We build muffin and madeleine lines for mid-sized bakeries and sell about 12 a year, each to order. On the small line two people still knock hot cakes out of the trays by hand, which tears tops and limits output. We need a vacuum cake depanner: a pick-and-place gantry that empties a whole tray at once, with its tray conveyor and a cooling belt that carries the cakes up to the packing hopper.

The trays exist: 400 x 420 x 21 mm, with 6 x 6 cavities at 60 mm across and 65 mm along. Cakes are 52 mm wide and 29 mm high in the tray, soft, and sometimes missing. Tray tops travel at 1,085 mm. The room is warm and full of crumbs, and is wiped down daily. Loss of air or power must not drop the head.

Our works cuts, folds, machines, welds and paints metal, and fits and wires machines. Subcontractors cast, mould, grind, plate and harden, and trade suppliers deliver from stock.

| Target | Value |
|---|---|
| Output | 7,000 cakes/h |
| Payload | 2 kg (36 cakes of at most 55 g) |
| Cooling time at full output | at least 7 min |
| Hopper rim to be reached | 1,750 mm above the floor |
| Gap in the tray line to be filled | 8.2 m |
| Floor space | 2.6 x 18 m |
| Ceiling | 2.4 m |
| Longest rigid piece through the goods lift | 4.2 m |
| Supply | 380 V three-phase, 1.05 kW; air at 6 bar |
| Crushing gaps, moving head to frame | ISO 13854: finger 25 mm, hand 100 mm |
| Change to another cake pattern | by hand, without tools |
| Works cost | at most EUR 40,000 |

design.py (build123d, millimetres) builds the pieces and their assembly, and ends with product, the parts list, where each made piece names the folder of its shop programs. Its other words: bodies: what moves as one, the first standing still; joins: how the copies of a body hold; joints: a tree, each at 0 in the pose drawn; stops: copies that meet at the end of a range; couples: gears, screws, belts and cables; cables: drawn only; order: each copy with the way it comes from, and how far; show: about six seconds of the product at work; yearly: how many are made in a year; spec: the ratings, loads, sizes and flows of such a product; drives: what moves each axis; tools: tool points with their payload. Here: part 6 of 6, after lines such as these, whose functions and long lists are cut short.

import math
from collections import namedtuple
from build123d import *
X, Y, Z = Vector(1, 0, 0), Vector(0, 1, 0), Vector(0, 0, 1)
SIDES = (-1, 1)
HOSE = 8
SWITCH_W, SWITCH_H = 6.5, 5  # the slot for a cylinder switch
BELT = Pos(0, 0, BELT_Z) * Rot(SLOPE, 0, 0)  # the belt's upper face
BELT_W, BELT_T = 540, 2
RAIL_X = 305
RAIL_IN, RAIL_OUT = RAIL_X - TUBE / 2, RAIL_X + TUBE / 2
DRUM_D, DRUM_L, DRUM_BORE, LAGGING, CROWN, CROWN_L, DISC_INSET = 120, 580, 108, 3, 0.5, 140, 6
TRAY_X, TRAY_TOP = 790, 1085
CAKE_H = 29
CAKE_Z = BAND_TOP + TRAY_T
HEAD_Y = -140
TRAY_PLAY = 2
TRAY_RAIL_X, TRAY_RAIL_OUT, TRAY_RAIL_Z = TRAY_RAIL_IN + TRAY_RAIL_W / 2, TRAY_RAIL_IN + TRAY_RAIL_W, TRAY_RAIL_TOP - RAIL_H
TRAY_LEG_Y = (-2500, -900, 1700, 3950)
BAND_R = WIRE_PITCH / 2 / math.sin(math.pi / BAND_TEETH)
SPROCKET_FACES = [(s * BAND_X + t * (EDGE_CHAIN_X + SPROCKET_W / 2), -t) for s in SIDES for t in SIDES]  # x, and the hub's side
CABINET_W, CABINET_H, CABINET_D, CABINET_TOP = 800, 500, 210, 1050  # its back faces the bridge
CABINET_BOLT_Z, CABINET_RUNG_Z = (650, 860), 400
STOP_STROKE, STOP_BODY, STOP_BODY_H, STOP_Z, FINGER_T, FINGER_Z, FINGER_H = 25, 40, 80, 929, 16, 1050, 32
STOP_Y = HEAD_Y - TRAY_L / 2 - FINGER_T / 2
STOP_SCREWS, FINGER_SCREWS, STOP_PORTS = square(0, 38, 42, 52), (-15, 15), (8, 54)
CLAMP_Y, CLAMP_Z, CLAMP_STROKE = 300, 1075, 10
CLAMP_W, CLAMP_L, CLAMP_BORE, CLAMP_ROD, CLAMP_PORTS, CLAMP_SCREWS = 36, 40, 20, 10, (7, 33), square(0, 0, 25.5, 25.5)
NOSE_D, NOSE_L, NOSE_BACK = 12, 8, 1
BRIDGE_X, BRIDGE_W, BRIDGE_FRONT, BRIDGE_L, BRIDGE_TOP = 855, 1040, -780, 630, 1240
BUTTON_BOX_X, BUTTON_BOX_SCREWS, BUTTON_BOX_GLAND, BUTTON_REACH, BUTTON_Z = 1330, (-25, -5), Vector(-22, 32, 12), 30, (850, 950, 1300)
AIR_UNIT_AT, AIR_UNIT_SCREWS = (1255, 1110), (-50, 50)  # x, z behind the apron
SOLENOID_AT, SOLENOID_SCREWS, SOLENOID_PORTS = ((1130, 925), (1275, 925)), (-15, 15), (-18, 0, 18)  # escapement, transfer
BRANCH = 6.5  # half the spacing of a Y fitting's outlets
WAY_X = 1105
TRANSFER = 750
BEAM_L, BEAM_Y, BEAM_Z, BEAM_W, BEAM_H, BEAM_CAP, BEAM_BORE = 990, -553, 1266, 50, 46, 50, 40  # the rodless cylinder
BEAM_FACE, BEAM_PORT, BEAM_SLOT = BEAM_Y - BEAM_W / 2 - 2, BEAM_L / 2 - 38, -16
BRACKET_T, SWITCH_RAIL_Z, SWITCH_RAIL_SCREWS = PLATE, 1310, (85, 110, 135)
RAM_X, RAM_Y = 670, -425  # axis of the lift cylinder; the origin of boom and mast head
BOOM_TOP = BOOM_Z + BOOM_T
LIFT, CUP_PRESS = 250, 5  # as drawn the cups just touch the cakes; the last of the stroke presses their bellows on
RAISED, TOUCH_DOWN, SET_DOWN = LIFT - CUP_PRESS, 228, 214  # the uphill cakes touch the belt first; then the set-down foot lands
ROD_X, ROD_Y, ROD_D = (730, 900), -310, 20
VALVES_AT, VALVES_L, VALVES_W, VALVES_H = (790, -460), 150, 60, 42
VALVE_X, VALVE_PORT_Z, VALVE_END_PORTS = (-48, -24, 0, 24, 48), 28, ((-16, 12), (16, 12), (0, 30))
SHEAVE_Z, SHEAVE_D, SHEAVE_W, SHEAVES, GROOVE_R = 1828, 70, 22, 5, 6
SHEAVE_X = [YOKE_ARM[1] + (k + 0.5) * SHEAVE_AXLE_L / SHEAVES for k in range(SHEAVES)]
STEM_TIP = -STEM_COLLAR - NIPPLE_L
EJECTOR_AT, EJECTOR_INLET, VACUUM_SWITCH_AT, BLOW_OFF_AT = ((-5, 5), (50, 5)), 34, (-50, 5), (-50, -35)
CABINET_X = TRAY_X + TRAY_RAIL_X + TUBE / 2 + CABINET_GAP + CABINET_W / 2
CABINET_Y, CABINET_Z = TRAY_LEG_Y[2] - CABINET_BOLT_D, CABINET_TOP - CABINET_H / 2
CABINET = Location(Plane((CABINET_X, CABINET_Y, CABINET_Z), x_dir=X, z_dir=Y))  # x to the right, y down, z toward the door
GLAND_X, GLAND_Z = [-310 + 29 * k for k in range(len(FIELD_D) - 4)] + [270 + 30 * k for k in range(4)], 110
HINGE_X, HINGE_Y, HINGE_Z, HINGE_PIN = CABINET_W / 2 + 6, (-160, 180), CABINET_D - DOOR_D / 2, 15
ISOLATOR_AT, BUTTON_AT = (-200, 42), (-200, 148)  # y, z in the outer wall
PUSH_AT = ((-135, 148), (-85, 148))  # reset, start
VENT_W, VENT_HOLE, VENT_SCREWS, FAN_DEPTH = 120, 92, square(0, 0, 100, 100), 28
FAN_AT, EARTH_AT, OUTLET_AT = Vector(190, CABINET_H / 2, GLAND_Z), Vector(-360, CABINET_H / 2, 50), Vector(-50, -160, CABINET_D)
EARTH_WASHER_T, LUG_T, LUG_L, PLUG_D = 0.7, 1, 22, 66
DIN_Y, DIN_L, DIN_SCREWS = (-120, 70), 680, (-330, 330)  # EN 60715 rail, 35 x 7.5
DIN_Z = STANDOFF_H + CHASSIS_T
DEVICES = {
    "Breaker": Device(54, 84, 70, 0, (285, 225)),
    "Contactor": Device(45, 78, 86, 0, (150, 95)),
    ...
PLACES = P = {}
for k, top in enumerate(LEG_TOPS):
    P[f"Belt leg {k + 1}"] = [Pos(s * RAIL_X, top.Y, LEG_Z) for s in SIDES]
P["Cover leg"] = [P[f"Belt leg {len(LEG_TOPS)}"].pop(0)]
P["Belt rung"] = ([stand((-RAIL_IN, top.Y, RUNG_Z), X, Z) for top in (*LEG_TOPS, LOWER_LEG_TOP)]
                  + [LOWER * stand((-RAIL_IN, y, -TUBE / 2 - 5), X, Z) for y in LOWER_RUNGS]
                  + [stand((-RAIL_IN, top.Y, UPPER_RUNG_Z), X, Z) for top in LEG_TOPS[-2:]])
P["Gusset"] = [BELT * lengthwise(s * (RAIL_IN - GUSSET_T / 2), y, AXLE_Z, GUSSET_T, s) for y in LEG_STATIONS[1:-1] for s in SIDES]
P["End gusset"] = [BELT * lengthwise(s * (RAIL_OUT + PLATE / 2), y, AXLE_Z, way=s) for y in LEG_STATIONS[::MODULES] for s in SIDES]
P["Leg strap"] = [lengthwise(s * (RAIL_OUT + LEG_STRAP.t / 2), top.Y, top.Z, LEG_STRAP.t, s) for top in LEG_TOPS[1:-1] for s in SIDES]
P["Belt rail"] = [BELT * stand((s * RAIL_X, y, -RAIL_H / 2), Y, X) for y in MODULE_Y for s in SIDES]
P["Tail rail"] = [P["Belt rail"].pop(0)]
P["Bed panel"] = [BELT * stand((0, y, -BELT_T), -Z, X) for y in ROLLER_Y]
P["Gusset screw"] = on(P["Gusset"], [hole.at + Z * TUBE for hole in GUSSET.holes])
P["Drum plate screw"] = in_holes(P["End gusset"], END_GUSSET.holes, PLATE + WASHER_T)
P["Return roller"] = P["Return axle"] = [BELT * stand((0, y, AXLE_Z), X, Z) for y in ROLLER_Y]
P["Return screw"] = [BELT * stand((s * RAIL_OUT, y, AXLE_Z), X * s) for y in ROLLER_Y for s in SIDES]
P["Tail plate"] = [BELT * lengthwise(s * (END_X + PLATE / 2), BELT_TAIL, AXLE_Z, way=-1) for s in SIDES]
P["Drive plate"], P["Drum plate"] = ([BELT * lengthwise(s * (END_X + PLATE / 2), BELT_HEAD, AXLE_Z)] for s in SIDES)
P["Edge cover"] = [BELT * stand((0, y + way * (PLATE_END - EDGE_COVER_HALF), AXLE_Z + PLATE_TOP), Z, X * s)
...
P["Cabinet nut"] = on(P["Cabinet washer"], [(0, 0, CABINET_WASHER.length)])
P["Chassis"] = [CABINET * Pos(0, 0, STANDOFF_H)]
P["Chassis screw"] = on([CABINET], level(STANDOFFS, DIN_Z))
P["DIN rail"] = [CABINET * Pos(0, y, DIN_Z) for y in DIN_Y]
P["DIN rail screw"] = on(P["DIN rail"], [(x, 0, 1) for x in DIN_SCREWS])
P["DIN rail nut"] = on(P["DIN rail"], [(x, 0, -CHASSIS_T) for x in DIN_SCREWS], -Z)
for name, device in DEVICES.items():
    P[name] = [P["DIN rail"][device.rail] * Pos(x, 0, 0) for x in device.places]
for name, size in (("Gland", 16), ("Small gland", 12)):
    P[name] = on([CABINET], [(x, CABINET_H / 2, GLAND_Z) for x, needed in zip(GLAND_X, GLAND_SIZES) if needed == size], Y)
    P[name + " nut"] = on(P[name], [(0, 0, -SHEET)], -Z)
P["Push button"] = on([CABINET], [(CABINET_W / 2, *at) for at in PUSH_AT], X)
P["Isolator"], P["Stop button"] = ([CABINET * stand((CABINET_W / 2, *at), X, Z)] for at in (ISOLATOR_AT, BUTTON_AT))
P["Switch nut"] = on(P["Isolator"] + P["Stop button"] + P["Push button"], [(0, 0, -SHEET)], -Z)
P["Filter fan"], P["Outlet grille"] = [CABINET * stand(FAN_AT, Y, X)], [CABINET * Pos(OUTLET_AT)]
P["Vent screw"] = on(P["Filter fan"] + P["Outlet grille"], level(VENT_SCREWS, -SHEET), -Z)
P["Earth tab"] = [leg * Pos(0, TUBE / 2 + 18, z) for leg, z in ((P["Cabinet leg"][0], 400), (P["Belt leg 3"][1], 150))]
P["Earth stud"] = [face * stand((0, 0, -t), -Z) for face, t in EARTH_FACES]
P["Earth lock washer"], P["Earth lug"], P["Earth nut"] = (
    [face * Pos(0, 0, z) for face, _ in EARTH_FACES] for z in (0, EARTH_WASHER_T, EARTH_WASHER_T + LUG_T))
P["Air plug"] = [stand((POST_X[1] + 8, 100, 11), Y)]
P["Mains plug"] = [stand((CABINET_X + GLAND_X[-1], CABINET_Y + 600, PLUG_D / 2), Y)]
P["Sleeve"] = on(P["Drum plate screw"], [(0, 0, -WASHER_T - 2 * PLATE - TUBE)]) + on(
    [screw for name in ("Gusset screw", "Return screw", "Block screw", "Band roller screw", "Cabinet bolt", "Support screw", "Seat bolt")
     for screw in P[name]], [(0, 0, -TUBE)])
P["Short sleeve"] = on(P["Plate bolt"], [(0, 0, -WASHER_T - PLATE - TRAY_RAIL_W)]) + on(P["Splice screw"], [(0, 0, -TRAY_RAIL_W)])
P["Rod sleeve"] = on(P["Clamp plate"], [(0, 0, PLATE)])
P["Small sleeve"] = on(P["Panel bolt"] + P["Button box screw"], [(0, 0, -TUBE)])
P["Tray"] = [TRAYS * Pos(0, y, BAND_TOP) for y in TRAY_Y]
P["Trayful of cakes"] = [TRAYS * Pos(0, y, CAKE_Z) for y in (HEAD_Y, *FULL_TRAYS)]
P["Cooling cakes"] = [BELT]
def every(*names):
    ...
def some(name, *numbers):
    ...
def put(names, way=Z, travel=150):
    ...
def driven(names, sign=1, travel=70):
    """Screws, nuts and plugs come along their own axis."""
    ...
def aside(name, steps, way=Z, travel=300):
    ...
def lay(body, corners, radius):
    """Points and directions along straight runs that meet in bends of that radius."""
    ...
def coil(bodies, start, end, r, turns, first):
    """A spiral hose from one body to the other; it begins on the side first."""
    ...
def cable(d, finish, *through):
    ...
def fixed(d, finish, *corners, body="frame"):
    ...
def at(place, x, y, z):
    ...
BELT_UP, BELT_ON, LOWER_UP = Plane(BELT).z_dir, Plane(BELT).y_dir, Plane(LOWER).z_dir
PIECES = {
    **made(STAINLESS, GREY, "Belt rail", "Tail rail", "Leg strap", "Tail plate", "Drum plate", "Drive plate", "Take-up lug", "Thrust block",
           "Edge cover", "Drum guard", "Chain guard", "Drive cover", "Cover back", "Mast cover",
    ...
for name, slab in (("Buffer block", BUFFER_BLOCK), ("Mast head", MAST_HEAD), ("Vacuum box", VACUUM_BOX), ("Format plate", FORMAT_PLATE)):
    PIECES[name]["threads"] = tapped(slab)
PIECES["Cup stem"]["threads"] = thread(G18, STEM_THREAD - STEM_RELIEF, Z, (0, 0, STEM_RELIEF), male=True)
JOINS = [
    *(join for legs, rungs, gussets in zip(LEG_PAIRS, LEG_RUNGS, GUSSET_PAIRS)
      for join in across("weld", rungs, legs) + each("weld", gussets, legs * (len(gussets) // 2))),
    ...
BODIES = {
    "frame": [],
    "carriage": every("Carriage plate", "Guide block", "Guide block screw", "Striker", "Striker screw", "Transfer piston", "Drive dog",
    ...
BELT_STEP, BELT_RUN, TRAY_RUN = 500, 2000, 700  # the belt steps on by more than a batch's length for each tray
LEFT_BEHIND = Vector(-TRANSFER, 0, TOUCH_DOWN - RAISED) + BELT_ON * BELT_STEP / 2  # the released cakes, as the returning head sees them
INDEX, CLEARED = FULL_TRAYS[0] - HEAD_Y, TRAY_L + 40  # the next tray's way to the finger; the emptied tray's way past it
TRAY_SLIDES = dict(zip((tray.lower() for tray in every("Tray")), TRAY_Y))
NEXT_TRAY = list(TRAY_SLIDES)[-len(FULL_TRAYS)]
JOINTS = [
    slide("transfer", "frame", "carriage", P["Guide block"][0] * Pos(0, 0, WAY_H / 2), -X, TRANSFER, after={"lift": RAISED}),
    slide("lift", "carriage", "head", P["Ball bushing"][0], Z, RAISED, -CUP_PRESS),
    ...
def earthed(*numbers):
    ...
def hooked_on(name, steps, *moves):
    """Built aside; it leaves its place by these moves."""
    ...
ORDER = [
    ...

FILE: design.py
    # switchgear
    *aside("chassis", [put("Chassis-1"), put(every("DIN rail"), Y), *driven("DIN rail screw"), *driven("DIN rail nut"),
                       # each device also clips on and off from the front
                       *(put(copy, X, DIN_L) for _, copy in sorted(zip((x for device in DEVICES.values() for x in device.places), every(*DEVICES))))], Y),
    *driven("Chassis screw"), *driven(every("Isolator", "Stop button", "Push button")), *driven("Switch nut", travel=50),
    *hooked_on("door", [put("Cabinet door-1"), *driven("Outlet grille"), *driven(every("Vent screw")[4:]), *earthed(3)], Z * (HINGE_PIN + 1), Y * 150),
    put(every("Mains plug", "Air plug")),
    # trays and cakes
    *aside("first tray", [put("Tray-1"), put("Trayful of cakes-1")], Y, 600),
    put("Tray-5", -Y, 500), put([tray for tray in every("Tray")[1:] if tray != "Tray-5"], Z, 60), put(every("Trayful of cakes")[1:], Z, 60),
    put("Cooling cakes-1", BELT_UP, 60),
]

LEAD, AIR, CORE, EARTH = "black rubber", "#a3aaa4 plastic", "#2f55a4 plastic", "#7fb52a plastic"
LANE_X, OUTER_LANE_X = TRAY_X + TRAY_RAIL_OUT + 10, TRAY_X + TRAY_RAIL_OUT + 19
LANES = [*((LANE_X, z) for z in (1084, 1080, 1074, 1066, 1059, 1050, 1042, 1037, 1032, 1026, 1021)), (OUTER_LANE_X, 1041), (OUTER_LANE_X, 1034)]
UNDER_CABINET, PAST_RUNG = CABINET_TOP - CABINET_H - 70, TRAY_LEG_Y[2] + 40


def terminal(name, k, side, x=0, z=15):
    """A terminal on the upper (-1) or lower (1) face of a device, in the cabinet's coordinates."""
    device = DEVICES[name]
    return device.places[k] + x, DIN_Y[device.rail] + side * device.h / 2, DIN_Z + z


def jumper(d, start, end, y):
    return fixed(d, CORE, *(at(CABINET, *p) for p in (start, (start[0], y, start[2]), (end[0], y, end[2]), end)))


def through_gland(k):
    """From the terminal strip or, beyond its end, from the safety relay to below the cabinet."""
    if GLAND_X[k] < DEVICES["Safety relay"].places[0]:
        x, (_, y, z) = GLAND_X[k], terminal("Terminal strip", 0, 1)
    else:
        x, y, z = terminal("Safety relay", 0, 1, 0, 20 * (len(GLAND_X) - k) + 15)
    return [at(CABINET, *p) for p in ((x, y, z), (x, y + 30, z), (GLAND_X[k], 208, GLAND_Z), (GLAND_X[k], CABINET_Z - UNDER_CABINET, GLAND_Z))]


def to_floor(k, z):
    """On from below a gland, round the cabinet's rung."""
    return [(CABINET_X + GLAND_X[k], PAST_RUNG, height) for height in (CABINET_RUNG_Z + 30, z)]


def field(k, d, leaves, *corners):
    """Under the cabinet and along the tray rail to y = leaves."""
    start, y, (x, z) = through_gland(k + 1), CABINET_Y - 30 - 12 * k, LANES[k]
    return lay("frame", [*start, (start[-1].X, y, UNDER_CABINET), (x, y, UNDER_CABINET), (x, y, z), (x, leaves, z), *corners], 3.3 * d)


def up_the_belt(k, x, y):
    """Over the floor to the cooling conveyor and along its rail to the last leg."""
    return [*through_gland(k), *to_floor(k, 5), (CABINET_X + GLAND_X[k] - 65, y, 5), (x, y, 5), (x, 2495, 5),
            at(BELT, x, 2540, -74), at(BELT, x, 12590, -74)]


def to_button_box(k):
    return [at(P["Button box"][k], *(BUTTON_BOX_GLAND + offset)) for offset in ((0, 25, -45), (0, 25, 0), (0, 0, 0))]


def from_lug(k, run):
    return [at(P["Earth lug"][k], x, 0, 3) for x in (LUG_L, LUG_L + run)]


def to_beam_switch(k):
    end = at(P["Cylinder switch"][k], -SWITCH_H / 2, 0, 14)
    return end + (45, 11, -36), end + (45, 11, 0), end + (20, 0, 0), end


def over_sheave(k, d, start, *end):
    r = SHEAVE_D / 2 - GROOVE_R + d / 2 + 0.3
    return lay("head", [*start, (SHEAVE_X[k], *start[-1][1:]), (SHEAVE_X[k], ROD_Y - 45, SHEAVE_Z + r), (SHEAVE_X[k], ROD_Y + r, SHEAVE_Z + r),
                        (SHEAVE_X[k], ROD_Y + r, end[0][2]), *end], r)


def from_valve(k, y):
    x, z = VALVES_AT[0] + VALVE_X[k], BOOM_TOP + VALVE_PORT_Z
    return (x, VALVES_AT[1] + VALVES_W / 2 + 6, z), (x, y, z)


def from_solenoid(k, port, y, to_z, branch=0):
    x, z = SOLENOID_AT[k][0] + SOLENOID_PORTS[port], SOLENOID_AT[k][1] + branch * BRANCH
    return (x, APRON_BACK + 30, z), (x, y, z), (x, y, to_z)


TRANSFER_COIL = (("frame", "carriage"), (1305, -350, 1278), (1105, -350, 1278), 28, 8)
LIFT_COIL = (("carriage", "head"), Vector(555, -480, 1345), Vector(618, -502, 1720))
TWIN_COIL = (LIFT_COIL[0], *(end + Z * 9.5 for end in LIFT_COIL[1:]))
BELT_MOTOR_GLAND, TRAY_MOTOR_GLAND = at(P["Belt gearmotor"][0], -225, -29, 0), at(P["Tray gearmotor"][0], -225, -38, 0)
EJECTOR_PORTS = [tuple(at(place, 0, -30, EJECTOR_INLET)) for place in P["Ejector"]]
BLOW_OFF_PORT = at(P["Inlet fitting"][1], 0, -16, 13)
# Supply rails
#   380 V 3~ 50 Hz, 4 A: plug -> isolator -> breaker 1 -> contactors 1 and 2 in series -> both inverters
#   24 V 5 A: breaker 2 -> power supply -> PLC, safety relay, fan, valves and sensors (1.1 A)
#   air, 6 bar, 400 l/min at most: air unit -> escapement and transfer valves and, by the spiral hose, the valve island
# Loads and inputs
#   belt motor 0.37 kW, 1.1 A: inverter 1, cable 4 x 1.5; tray motor 0.55 kW, 1.6 A, and its brake: inverter 2 and its relay, cable 7 x 1.5
#   both inverters are set to at most 40% of rated motor torque, which keeps the whole draw under 1.05 kW
#   valve island (lift up, lift down, rod lock, blow-off, ejectors), three lift switches, vacuum switch: fieldbus with 24 V, spiral cable
#   the lift's down side has only 0.2 bar: the head sinks by its weight against the throttle, and presses with about 200 N
#   the blow-off frees the cakes on the belt and clears the cups' screens
#   transfer valve, escapement valve: PLC outputs, transfer and stop switches, pressure switch, start: PLC inputs
#   five emergency stops in series: two channels of the safety relay, which drops the contactors, the valves and the dump valve;
#     the rod lock then closes, and the transfer valve's closed centre stops the carriage
#   reset button: safety relay
CABLES = [
    fixed(9, LEAD, *(at(P["Mains plug"][0], 0, 0, z) for z in (0, -50)), at(CABINET, GLAND_X[-1], CABINET_Z - 5, 450), *to_floor(-1, 5)[::-1],
          *(at(CABINET, GLAND_X[-1], *p) for p in ((CABINET_Z - UNDER_CABINET, GLAND_Z), (0, GLAND_Z))),
          *(at(CABINET, CABINET_W / 2 - 25, y, ISOLATOR_AT[1]) for y in (-120, ISOLATOR_AT[0] + 11))),
    *(fixed(5, CORE, *(at(CABINET, *p) for p in (
        (CABINET_W / 2 - 45, ISOLATOR_AT[0] - 6 * k, ISOLATOR_AT[1]), (DEVICES["Breaker"].places[k], ISOLATOR_AT[0] - 6 * k, ISOLATOR_AT[1]),
        terminal("Breaker", k, -1, z=ISOLATOR_AT[1] - DIN_Z)))) for k in range(2)),
    jumper(5, terminal("Breaker", 0, 1), terminal("Contactor", 0, 1), -50),
    jumper(5, terminal("Contactor", 0, -1), terminal("Contactor", 1, -1), -185),
    *(jumper(5, terminal("Contactor", 1, 1, 12 * k), terminal("Inverter", k, 1, 22), -28 + 8 * k) for k in range(2)),
    *(jumper(5, terminal("Inverter", k, 1, 0, 22), terminal("Terminal strip", 0, -1, 100 - 110 * k, 22), 5) for k in range(2)),
    *(jumper(3, terminal("Inverter", k, 1, -22, 40), terminal("PLC", 0, -1, -50 - 10 * k, 40), -8 + 8 * k) for k in range(2)),
    jumper(4, terminal("Breaker", 1, 1, 0, 30), terminal("Power supply", 0, 1, 10, 30), -14),
    jumper(4, terminal("Power supply", 0, 1, -10), terminal("Terminal strip", 0, -1, -130), 0),
    jumper(4, terminal("Power supply", 0, 1, 0, 50), terminal("PLC", 0, -1, -30, 50), -20),
    jumper(4, terminal("Power supply", 0, 1, 0, 62), terminal("Safety relay", 0, -1, 0, 62), -20),
    *(jumper(3, terminal("Contactor", k, 1, 0, 42), terminal("Safety relay", 0, -1, 4 - 8 * k, 42), -40 + 8 * k) for k in range(2)),
    jumper(7, terminal("PLC", 0, 1, -40, 10), terminal("Terminal strip", 0, 1, 144, 10), 150),
    jumper(4, terminal("Safety relay", 0, 1, 0, 10), terminal("Terminal strip", 0, 1, 112, 10), 165),
    # earth: from the isolator's terminal to the strip, on to the cabinet, and from there to its door and to both frames
    fixed(4, EARTH, *(at(CABINET, *p) for p in (
        (385, ISOLATOR_AT[0] + 10, 38), (385, 185, 38), (16, 185, 38), terminal("Terminal strip", 0, 1, 166, 23)))),
    fixed(4, EARTH, *from_lug(0, 44), *(at(CABINET, *p) for p in ((-294, 180, EARTH_AT.Z), terminal("Terminal strip", 0, 1, -144)))),
    cable(4, EARTH, lay("door", from_lug(2, 10), 13), lay("frame", [from_lug(2, 30)[1], from_lug(2, 65)[1], *from_lug(5, 65)[::-1]], 30)),
    fixed(4, EARTH, *from_lug(1, 20), *from_lug(3, 30)[::-1]),
    fixed(4, EARTH, *from_lug(3, 16), (1007, 1776, 2), (250, 1776, 2), (250, 2640, 2), (RAIL_X, 2640, 2), *from_lug(4, 25)[::-1]),
    *(fixed(4, CORE, *(at(CABINET, *p) for p in (
        (CABINET_W / 2 - 45, y, z), (332 + 6 * k, y, z), (332 + 6 * k, -30, z), (end[0], -5, end[2]), end)))
      for k, ((y, z), end) in enumerate(zip(PUSH_AT, (terminal("Safety relay", 0, -1, 6, 75), terminal("PLC", 0, -1, 60, 55))))),
    fixed(5, CORE, *(at(CABINET, *p) for p in (
        (CABINET_W / 2 - 45, *BUTTON_AT), (325, *BUTTON_AT), (325, -60, BUTTON_AT[1]), (270, -10, DIN_Z + 85),
        terminal("Safety relay", 0, -1, 0, 85)))),
    *(fixed(2, pole, at(CABINET, *terminal("PLC", 0, 1, 50 + 5 * s, 50)), at(P["Filter fan"][0], 5 * s, VENT_HOLE / 2 - 1, -FAN_DEPTH))
      for s, pole in zip(SIDES, (CORE, "#c0281e plastic"))),
    fixed(9, LEAD, *up_the_belt(0, RAIL_OUT + 10, 1790), (RAIL_OUT + 10, 12635, 1340), (240, 12635, 1340),
          (BELT_MOTOR_GLAND.X, BELT_MOTOR_GLAND.Y + 7, 1340), BELT_MOTOR_GLAND),
    cable(3, LEAD, field(0, 3, -15, (LANE_X, -15, 1120), (WAY_X + 3, -110, 1182), (WAY_X + 3, -200, 1182), (1289, -215, 1214), *to_beam_switch(3))),
    cable(3, LEAD, field(10, 3, -135, (1085, -135, 1021), (1085, -135, 1177), (WAY_X, -135, 1177), (WAY_X, -212, 1177), (1184, -212, 1214),
                         (1184, -520, 1214), *to_beam_switch(4))),

    cable(3, LEAD, field(1, 3, -5, (1055, -5, 1080), (WAY_X - 3, -122, 1182), (WAY_X - 3, -206, 1182), (1190, -206, 1214), (1190, -530, 1214),
                         (515, -530, 1214), (515, -590, 1214), (515, -590, SWITCH_RAIL_Z), (528, -588, SWITCH_RAIL_Z))),
    cable(7, LEAD, field(2, 7, -60, (1080, -60, 1074), (WAY_X, -90, 1145), (WAY_X, -240, 1145), (1324, -240, 1145), (1324, -322, 1145),
                         (1324, -322, 1215), (1308, -322, 1250)),
          coil(*TRANSFER_COIL, Y), lay("carriage", [(1095, -345, 1258), (1075, -360, 1285), (1000, -372, 1360), (950, -460, 1360), (877, -460, 1360)], 24)),
    cable(6, LEAD, field(3, 6, 20, (1110, 20, 1066), (1110, -45, 1252), (1308, -45, 1252), at(P["Button box"][0], *BUTTON_BOX_GLAND))),
    cable(6, LEAD, field(11, 6, -2440, (OUTER_LANE_X, -2440, 820), *to_button_box(1))),
    cable(6, LEAD, field(12, 6, -2420, (OUTER_LANE_X, -2420, 3), (-RAIL_OUT - 4, -2420, 3), (-RAIL_OUT - 4, -2470, 120), (-RAIL_OUT - 4, -2470, 920),
                         *to_button_box(2))),
    fixed(6, LEAD, *up_the_belt(14, RAIL_OUT + 18, 1800), (RAIL_OUT + 18, 12645, 1270), (RAIL_OUT + 18, 12715, 1270), *to_button_box(3)),
    cable(5, LEAD, field(4, 5, -40, (1180, -40, 1059), (1180, -60, 1155), (1180, -108, 1155))),
    cable(9, LEAD, field(5, 9, -2560, (LANE_X, -2560, 590), (TRAY_MOTOR_GLAND.X, TRAY_MOTOR_GLAND.Y, 590), TRAY_MOTOR_GLAND)),
    # what crosses under the bands stays below the sag of their return strands
    *(cable(d, LEAD, field(k, d, end.Y, (LANE_X, end.Y, 850), (end.X, end.Y, 850), end)) for k, d, end in (
        (6, 4, at(P["Photocell"][1], 0, 0, -40)), (7, 3, at(P["Cylinder switch"][5], -2.5, 0, -14)), (8, 4, at(P["Photocell"][0], 0, 0, -40)))),
    cable(5, LEAD, field(9, 5, -50, (1070, -50, 1026), (1070, -50, 930), (1175, -50, 930), (1175, -125, 930))),
    *(fixed(4, LEAD, (start, -136, 945), (start, -136, z), (end, -136, z), (end, -136, 945)) for start, end, z in ((1180, 1230, 962), (1170, 1320, 970))),
    # air at the bridge
    fixed(12, LEAD, at(P["Air plug"][0], 0, 0, 0), (1363, -110, 11), (1363, -143, 200), (1363, -143, 780), (1412, -120, 900),
          (1412, -120, AIR_UNIT_AT[1]), at(P["Air unit"][0], 108, 28, 0)),
    *(fixed(HOSE, AIR, *from_solenoid(k, 1, -85, 982), *more, (x, -120, 1045), (x, -120, 1086))
      for k, (x, more) in enumerate(((1170, []), (1190, [(1190, -85, 982)])))),
    *(fixed(6, AIR, *from_solenoid(0, port, -90, z, -1), (TRAY_X, y, z), (TRAY_X, y, STOP_Z + height),
            (TRAY_X, STOP_Y + STOP_BODY / 2 + 14, STOP_Z + height))
      for port, y, z, height in ((0, -295, 840, STOP_PORTS[0]), (2, -270, 850, STOP_PORTS[1]))),
    *(fixed(6, AIR, *from_solenoid(0, port, -70, z, 1), (end.X, end.Y, z), end) for port, z, end in zip(
        (0, 2), (830, 820), (at(P["Clamp cylinder"][0], 0, -CLAMP_W / 2 - 14, along) for along in CLAMP_PORTS[::-1]))),
    *(fixed(HOSE, AIR, *from_solenoid(1, port, -85, 866), (x, -200, 866), (x, -200, 1192),
            (x, BEAM_Y, 1192), *more, (BRIDGE_X + s * BEAM_PORT, BEAM_Y, 1225))
      for port, x, s, more in ((0, 1296, -1, [(BRIDGE_X - BEAM_PORT, BEAM_Y, 1192)]), (2, BRIDGE_X + BEAM_PORT, 1, []))),
    cable(HOSE, LEAD, lay("frame", [at(P["Air unit"][0], -108, 28, 0), (WAY_X, -120, 1110), (WAY_X, -260, 1110), (1324, -260, 1110),
                                    (1324, -378, 1110), (1324, -378, 1212), (1308, -378, 1245)], 26),
          coil(*TRANSFER_COIL, -Y), lay("carriage", [(1095, -372, 1305), (1085, -372, 1342), (1010, -444, 1342), (877, -444, 1342)], 26)),
    # air and leads on the mast
    fixed(HOSE, AIR, *from_valve(0, -346), (RAM_X, -346, 1346), (RAM_X, -374, 1346), body="carriage"),
    fixed(HOSE, AIR, *from_valve(1, -346), (720, -346, 1385), (630, -346, 1385), *(at(P["Down regulator"][0], 0, y, 16) for y in (51, 24)),
          body="carriage"),
    fixed(HOSE, AIR, *(at(P["Down regulator"][0], x, 0, 16) for x in (24, 51)), (628, -381, 1430), (RAM_X, -381, 1560), (RAM_X, -381, 1663),
          body="carriage"),
    fixed(6, AIR, *from_valve(2, -346), (696, -346, 1436), (692, -381, 1560), (692, -381, 1695), (675, -381, 1713), body="carriage"),
    cable(HOSE, AIR, lay("carriage", [*from_valve(3, -397.5), (814, -397.5, 1414), (715, -500, 1414), (640, -500, 1349), (600, -512, 1344.5)], 26),
          coil(*TWIN_COIL, 30, 4.5, X), lay("head", [(594, -508, 1775), (605, -470, 1835)], 26),
          over_sheave(0, HOSE, [(622, -440, 1861), (680, -391, 1861)], *(tuple(BLOW_OFF_PORT + offset) for offset in (
              (0, -35, 70), (0, -35, 0), (0, 0, 0))))),
    fixed(HOSE, AIR, *from_valve(4, -397.5), (838, -397.5, 1400), (825, -408, 1487), (789, -408, 1487), body="carriage"),
    cable(HOSE, AIR, lay("carriage", [(765, -408, 1463), (765, -408, 1415), (715, -500, 1400), (640, -500, 1338), (600, -512, 1335)], 26),
          coil(*LIFT_COIL, 30, 4.5, X), lay("head", [(610, -500, 1765), (621.5, -447, 1794), (621.5, -447, 1826)], 26)),
    *(cable(HOSE, AIR, over_sheave(k + 2, HOSE, [tuple(at(P["Twin fitting"][0], -s * HOSE, 0, 24))], (port[0], port[1] - 35, port[2]), port))
      for k, (s, port) in enumerate(zip(SIDES, EJECTOR_PORTS))),
    cable(4, AIR, lay("carriage", [(715, -478, 1345), (620, -478, 1345), (590, -495, 1340)], 14), coil(*LIFT_COIL, 20, 7.5, X),
          lay("head", [(620, -500, 1780), (632, -490, 1844)], 14),
          over_sheave(1, 4, [(648, -472, 1862), (690, -404, 1862)], *(tuple(at(P["Vacuum switch"][0], 0, 0, z)) for z in (85, 40)))),
    *(fixed(3, LEAD, end, end - Z * drop, (end.X, -464 - 4 * k, end.Z - drop - 14), (715, -464 - 4 * k, end.Z - drop - 14), body="carriage")
      for k, (end, drop) in enumerate((at(place, -2.5, 0, -14), drop) for place, drop in zip(P["Cylinder switch"][1:3], (235, 225)))),
    fixed(3, LEAD, at(P["Cylinder switch"][0], 0, 0, -8), (680, -474, 1362), (715, -474, 1358), body="carriage"),
]


def belt_at(travel):
    return {"cooling belt": math.degrees(travel / (DRUM_D / 2 + BELT_T)), "cake travel": travel}


def trays_at(travel):
    """The clamp holds the next tray until the emptied one has cleared the finger."""
    return {"tray feed": math.degrees(travel / BAND_R), **dict.fromkeys(TRAY_SLIDES, travel), NEXT_TRAY: max(0, travel - CLEARED)}


product = {
    "name": "Vacuum cake depanner with tray conveyor and cooling belt",
    "yearly": 12,
    "pieces": PIECES,
    "bodies": BODIES,
    "joins": JOINS,
    "joints": JOINTS,
    "stops": [
        {"joint": "transfer", "at": 0, "between": ["Striker-1", "Shock absorber-2"]},
        {"joint": "transfer", "at": TRANSFER, "between": ["Striker-1", "Shock absorber-1"]},
        # over the belt the set-down foot ends the lift at SET_DOWN, on the belt's rail
        {"joint": "lift", "at": -CUP_PRESS, "between": ["Lift piston-1", "Lift cylinder-1"]},
        {"joint": "lift", "at": RAISED, "between": ["Lift piston-1", "Lift cylinder-1"]},
        {"joint": "tray stop", "at": 0, "between": ["Stop piston-1", "Stop cylinder-1"]},
        {"joint": "tray stop", "at": STOP_STROKE, "between": ["Stop piston-1", "Stop cylinder-1"]},
        {"joint": "tray clamp", "at": 0, "between": ["Clamp piston-1", "Clamp cylinder-1"]},
        {"joint": "tray clamp", "at": CLAMP_STROKE, "between": ["Clamp piston-1", "Clamp cylinder-1"]},
        {"joint": "cabinet door", "at": 0, "between": ["Cabinet door-1", "Cabinet body-1"]},
        {"joint": "cabinet door", "at": 90, "between": ["Cabinet door-1", "Door stop-1"]},
    ],
    "couples": [
        {"follows": "drive drum", "drive": "cooling belt", "between": ["Chain sprocket-2", "Chain sprocket-1"], "belt": "Drive chain-1"},
        {"follows": "tail drum", "drive": "drive drum", "between": ["Tail shell-1", "Lagging-1"], "belt": "Cooling belt-1"},
        *({"follows": "idler shaft", "drive": "tray feed", "between": some("Band sprocket", k + 5, k + 1), "belt": f"Wire band-{k // 2 + 1}"}
          for k in range(len(SPROCKET_FACES))),
    ],
    # Cylinders: rated at 6 bar (the lift upward, less its seals and throttle), peak at the 8 bar that the line may supply.
    "drives": [
        {"joint": "transfer", "by": ["Transfer cylinder-1", "Transfer piston-1"], "rated": 750, "peak": 1000, "speed": 500},
        {"joint": "lift", "by": ["Lift cylinder-1", "Lift piston-1"], "rated": 990, "peak": 1320, "speed": 250, "brake": True},
        {"joint": "tray stop", "by": ["Stop cylinder-1", "Stop piston-1"], "rated": 290, "peak": 390, "speed": 125},
        {"joint": "tray clamp", "by": ["Clamp cylinder-1", "Clamp piston-1"], "rated": 185, "peak": 250, "speed": 50},
        {"joint": "tray feed", "by": ["Tray gearmotor-1", "Tray gearmotor output-1"], "rated": 120, "peak": 180, "speed": 168, "brake": True},
        {"joint": "cooling belt", "by": ["Belt gearmotor-1", "Belt gearmotor output-1"], "rated": 130, "peak": 190, "speed": 84},
    ],
    "tools": [{"on": "Format plate-1", "at": [TRAY_X, HEAD_Y, CAKE_Z + CAKE_H], "payload_kg": 2}],
    "cables": CABLES,
    "order": ORDER,

    "show": [
        {"move": {"lift": RAISED, "tray stop": STOP_STROKE, "tray clamp": NOSE_BACK + TRAY_PLAY, **belt_at(0.175 * BELT_STEP)}, "seconds": 1},
        {"move": {**belt_at(BELT_STEP / 2), **trays_at(0.545 * CLEARED)}, "seconds": 1.8},
        {"move": {"transfer": TRANSFER, **trays_at(CLEARED)}, "seconds": 1.5},
        {"move": {"lift": TOUCH_DOWN, "tray stop": 0, "tray clamp": 0}, "seconds": 0.3},
        {"move": {"transfer": 0, "lift": RAISED, "release": LEFT_BEHIND.length, **belt_at(BELT_STEP), **trays_at(TRAY_RUN)}, "seconds": 2.8},
    ],
    "spec": {
        "grams": 700000,
        "volts": 380,
        "watts": 1050,
        "loads": [{"on": "Format plate-1", "newtons": 20, "way": list(-Z)}],
        "flows": [
            {"of": "air", "bar": 6, "in": list(at(P["Inlet fitting"][0], 0, -13, 13)), "out": list(at(P["Twin fitting"][0], 0, 0, 3)), "bore": 6},
            {"of": "air", "in": list(at(P["Cup stem"][0], 0, 0, STEM_TIP + 1)), "out": list(at(P["Ejector"][0], 0, 0, 10)), "bore": 1.5},
        ],
    },
}
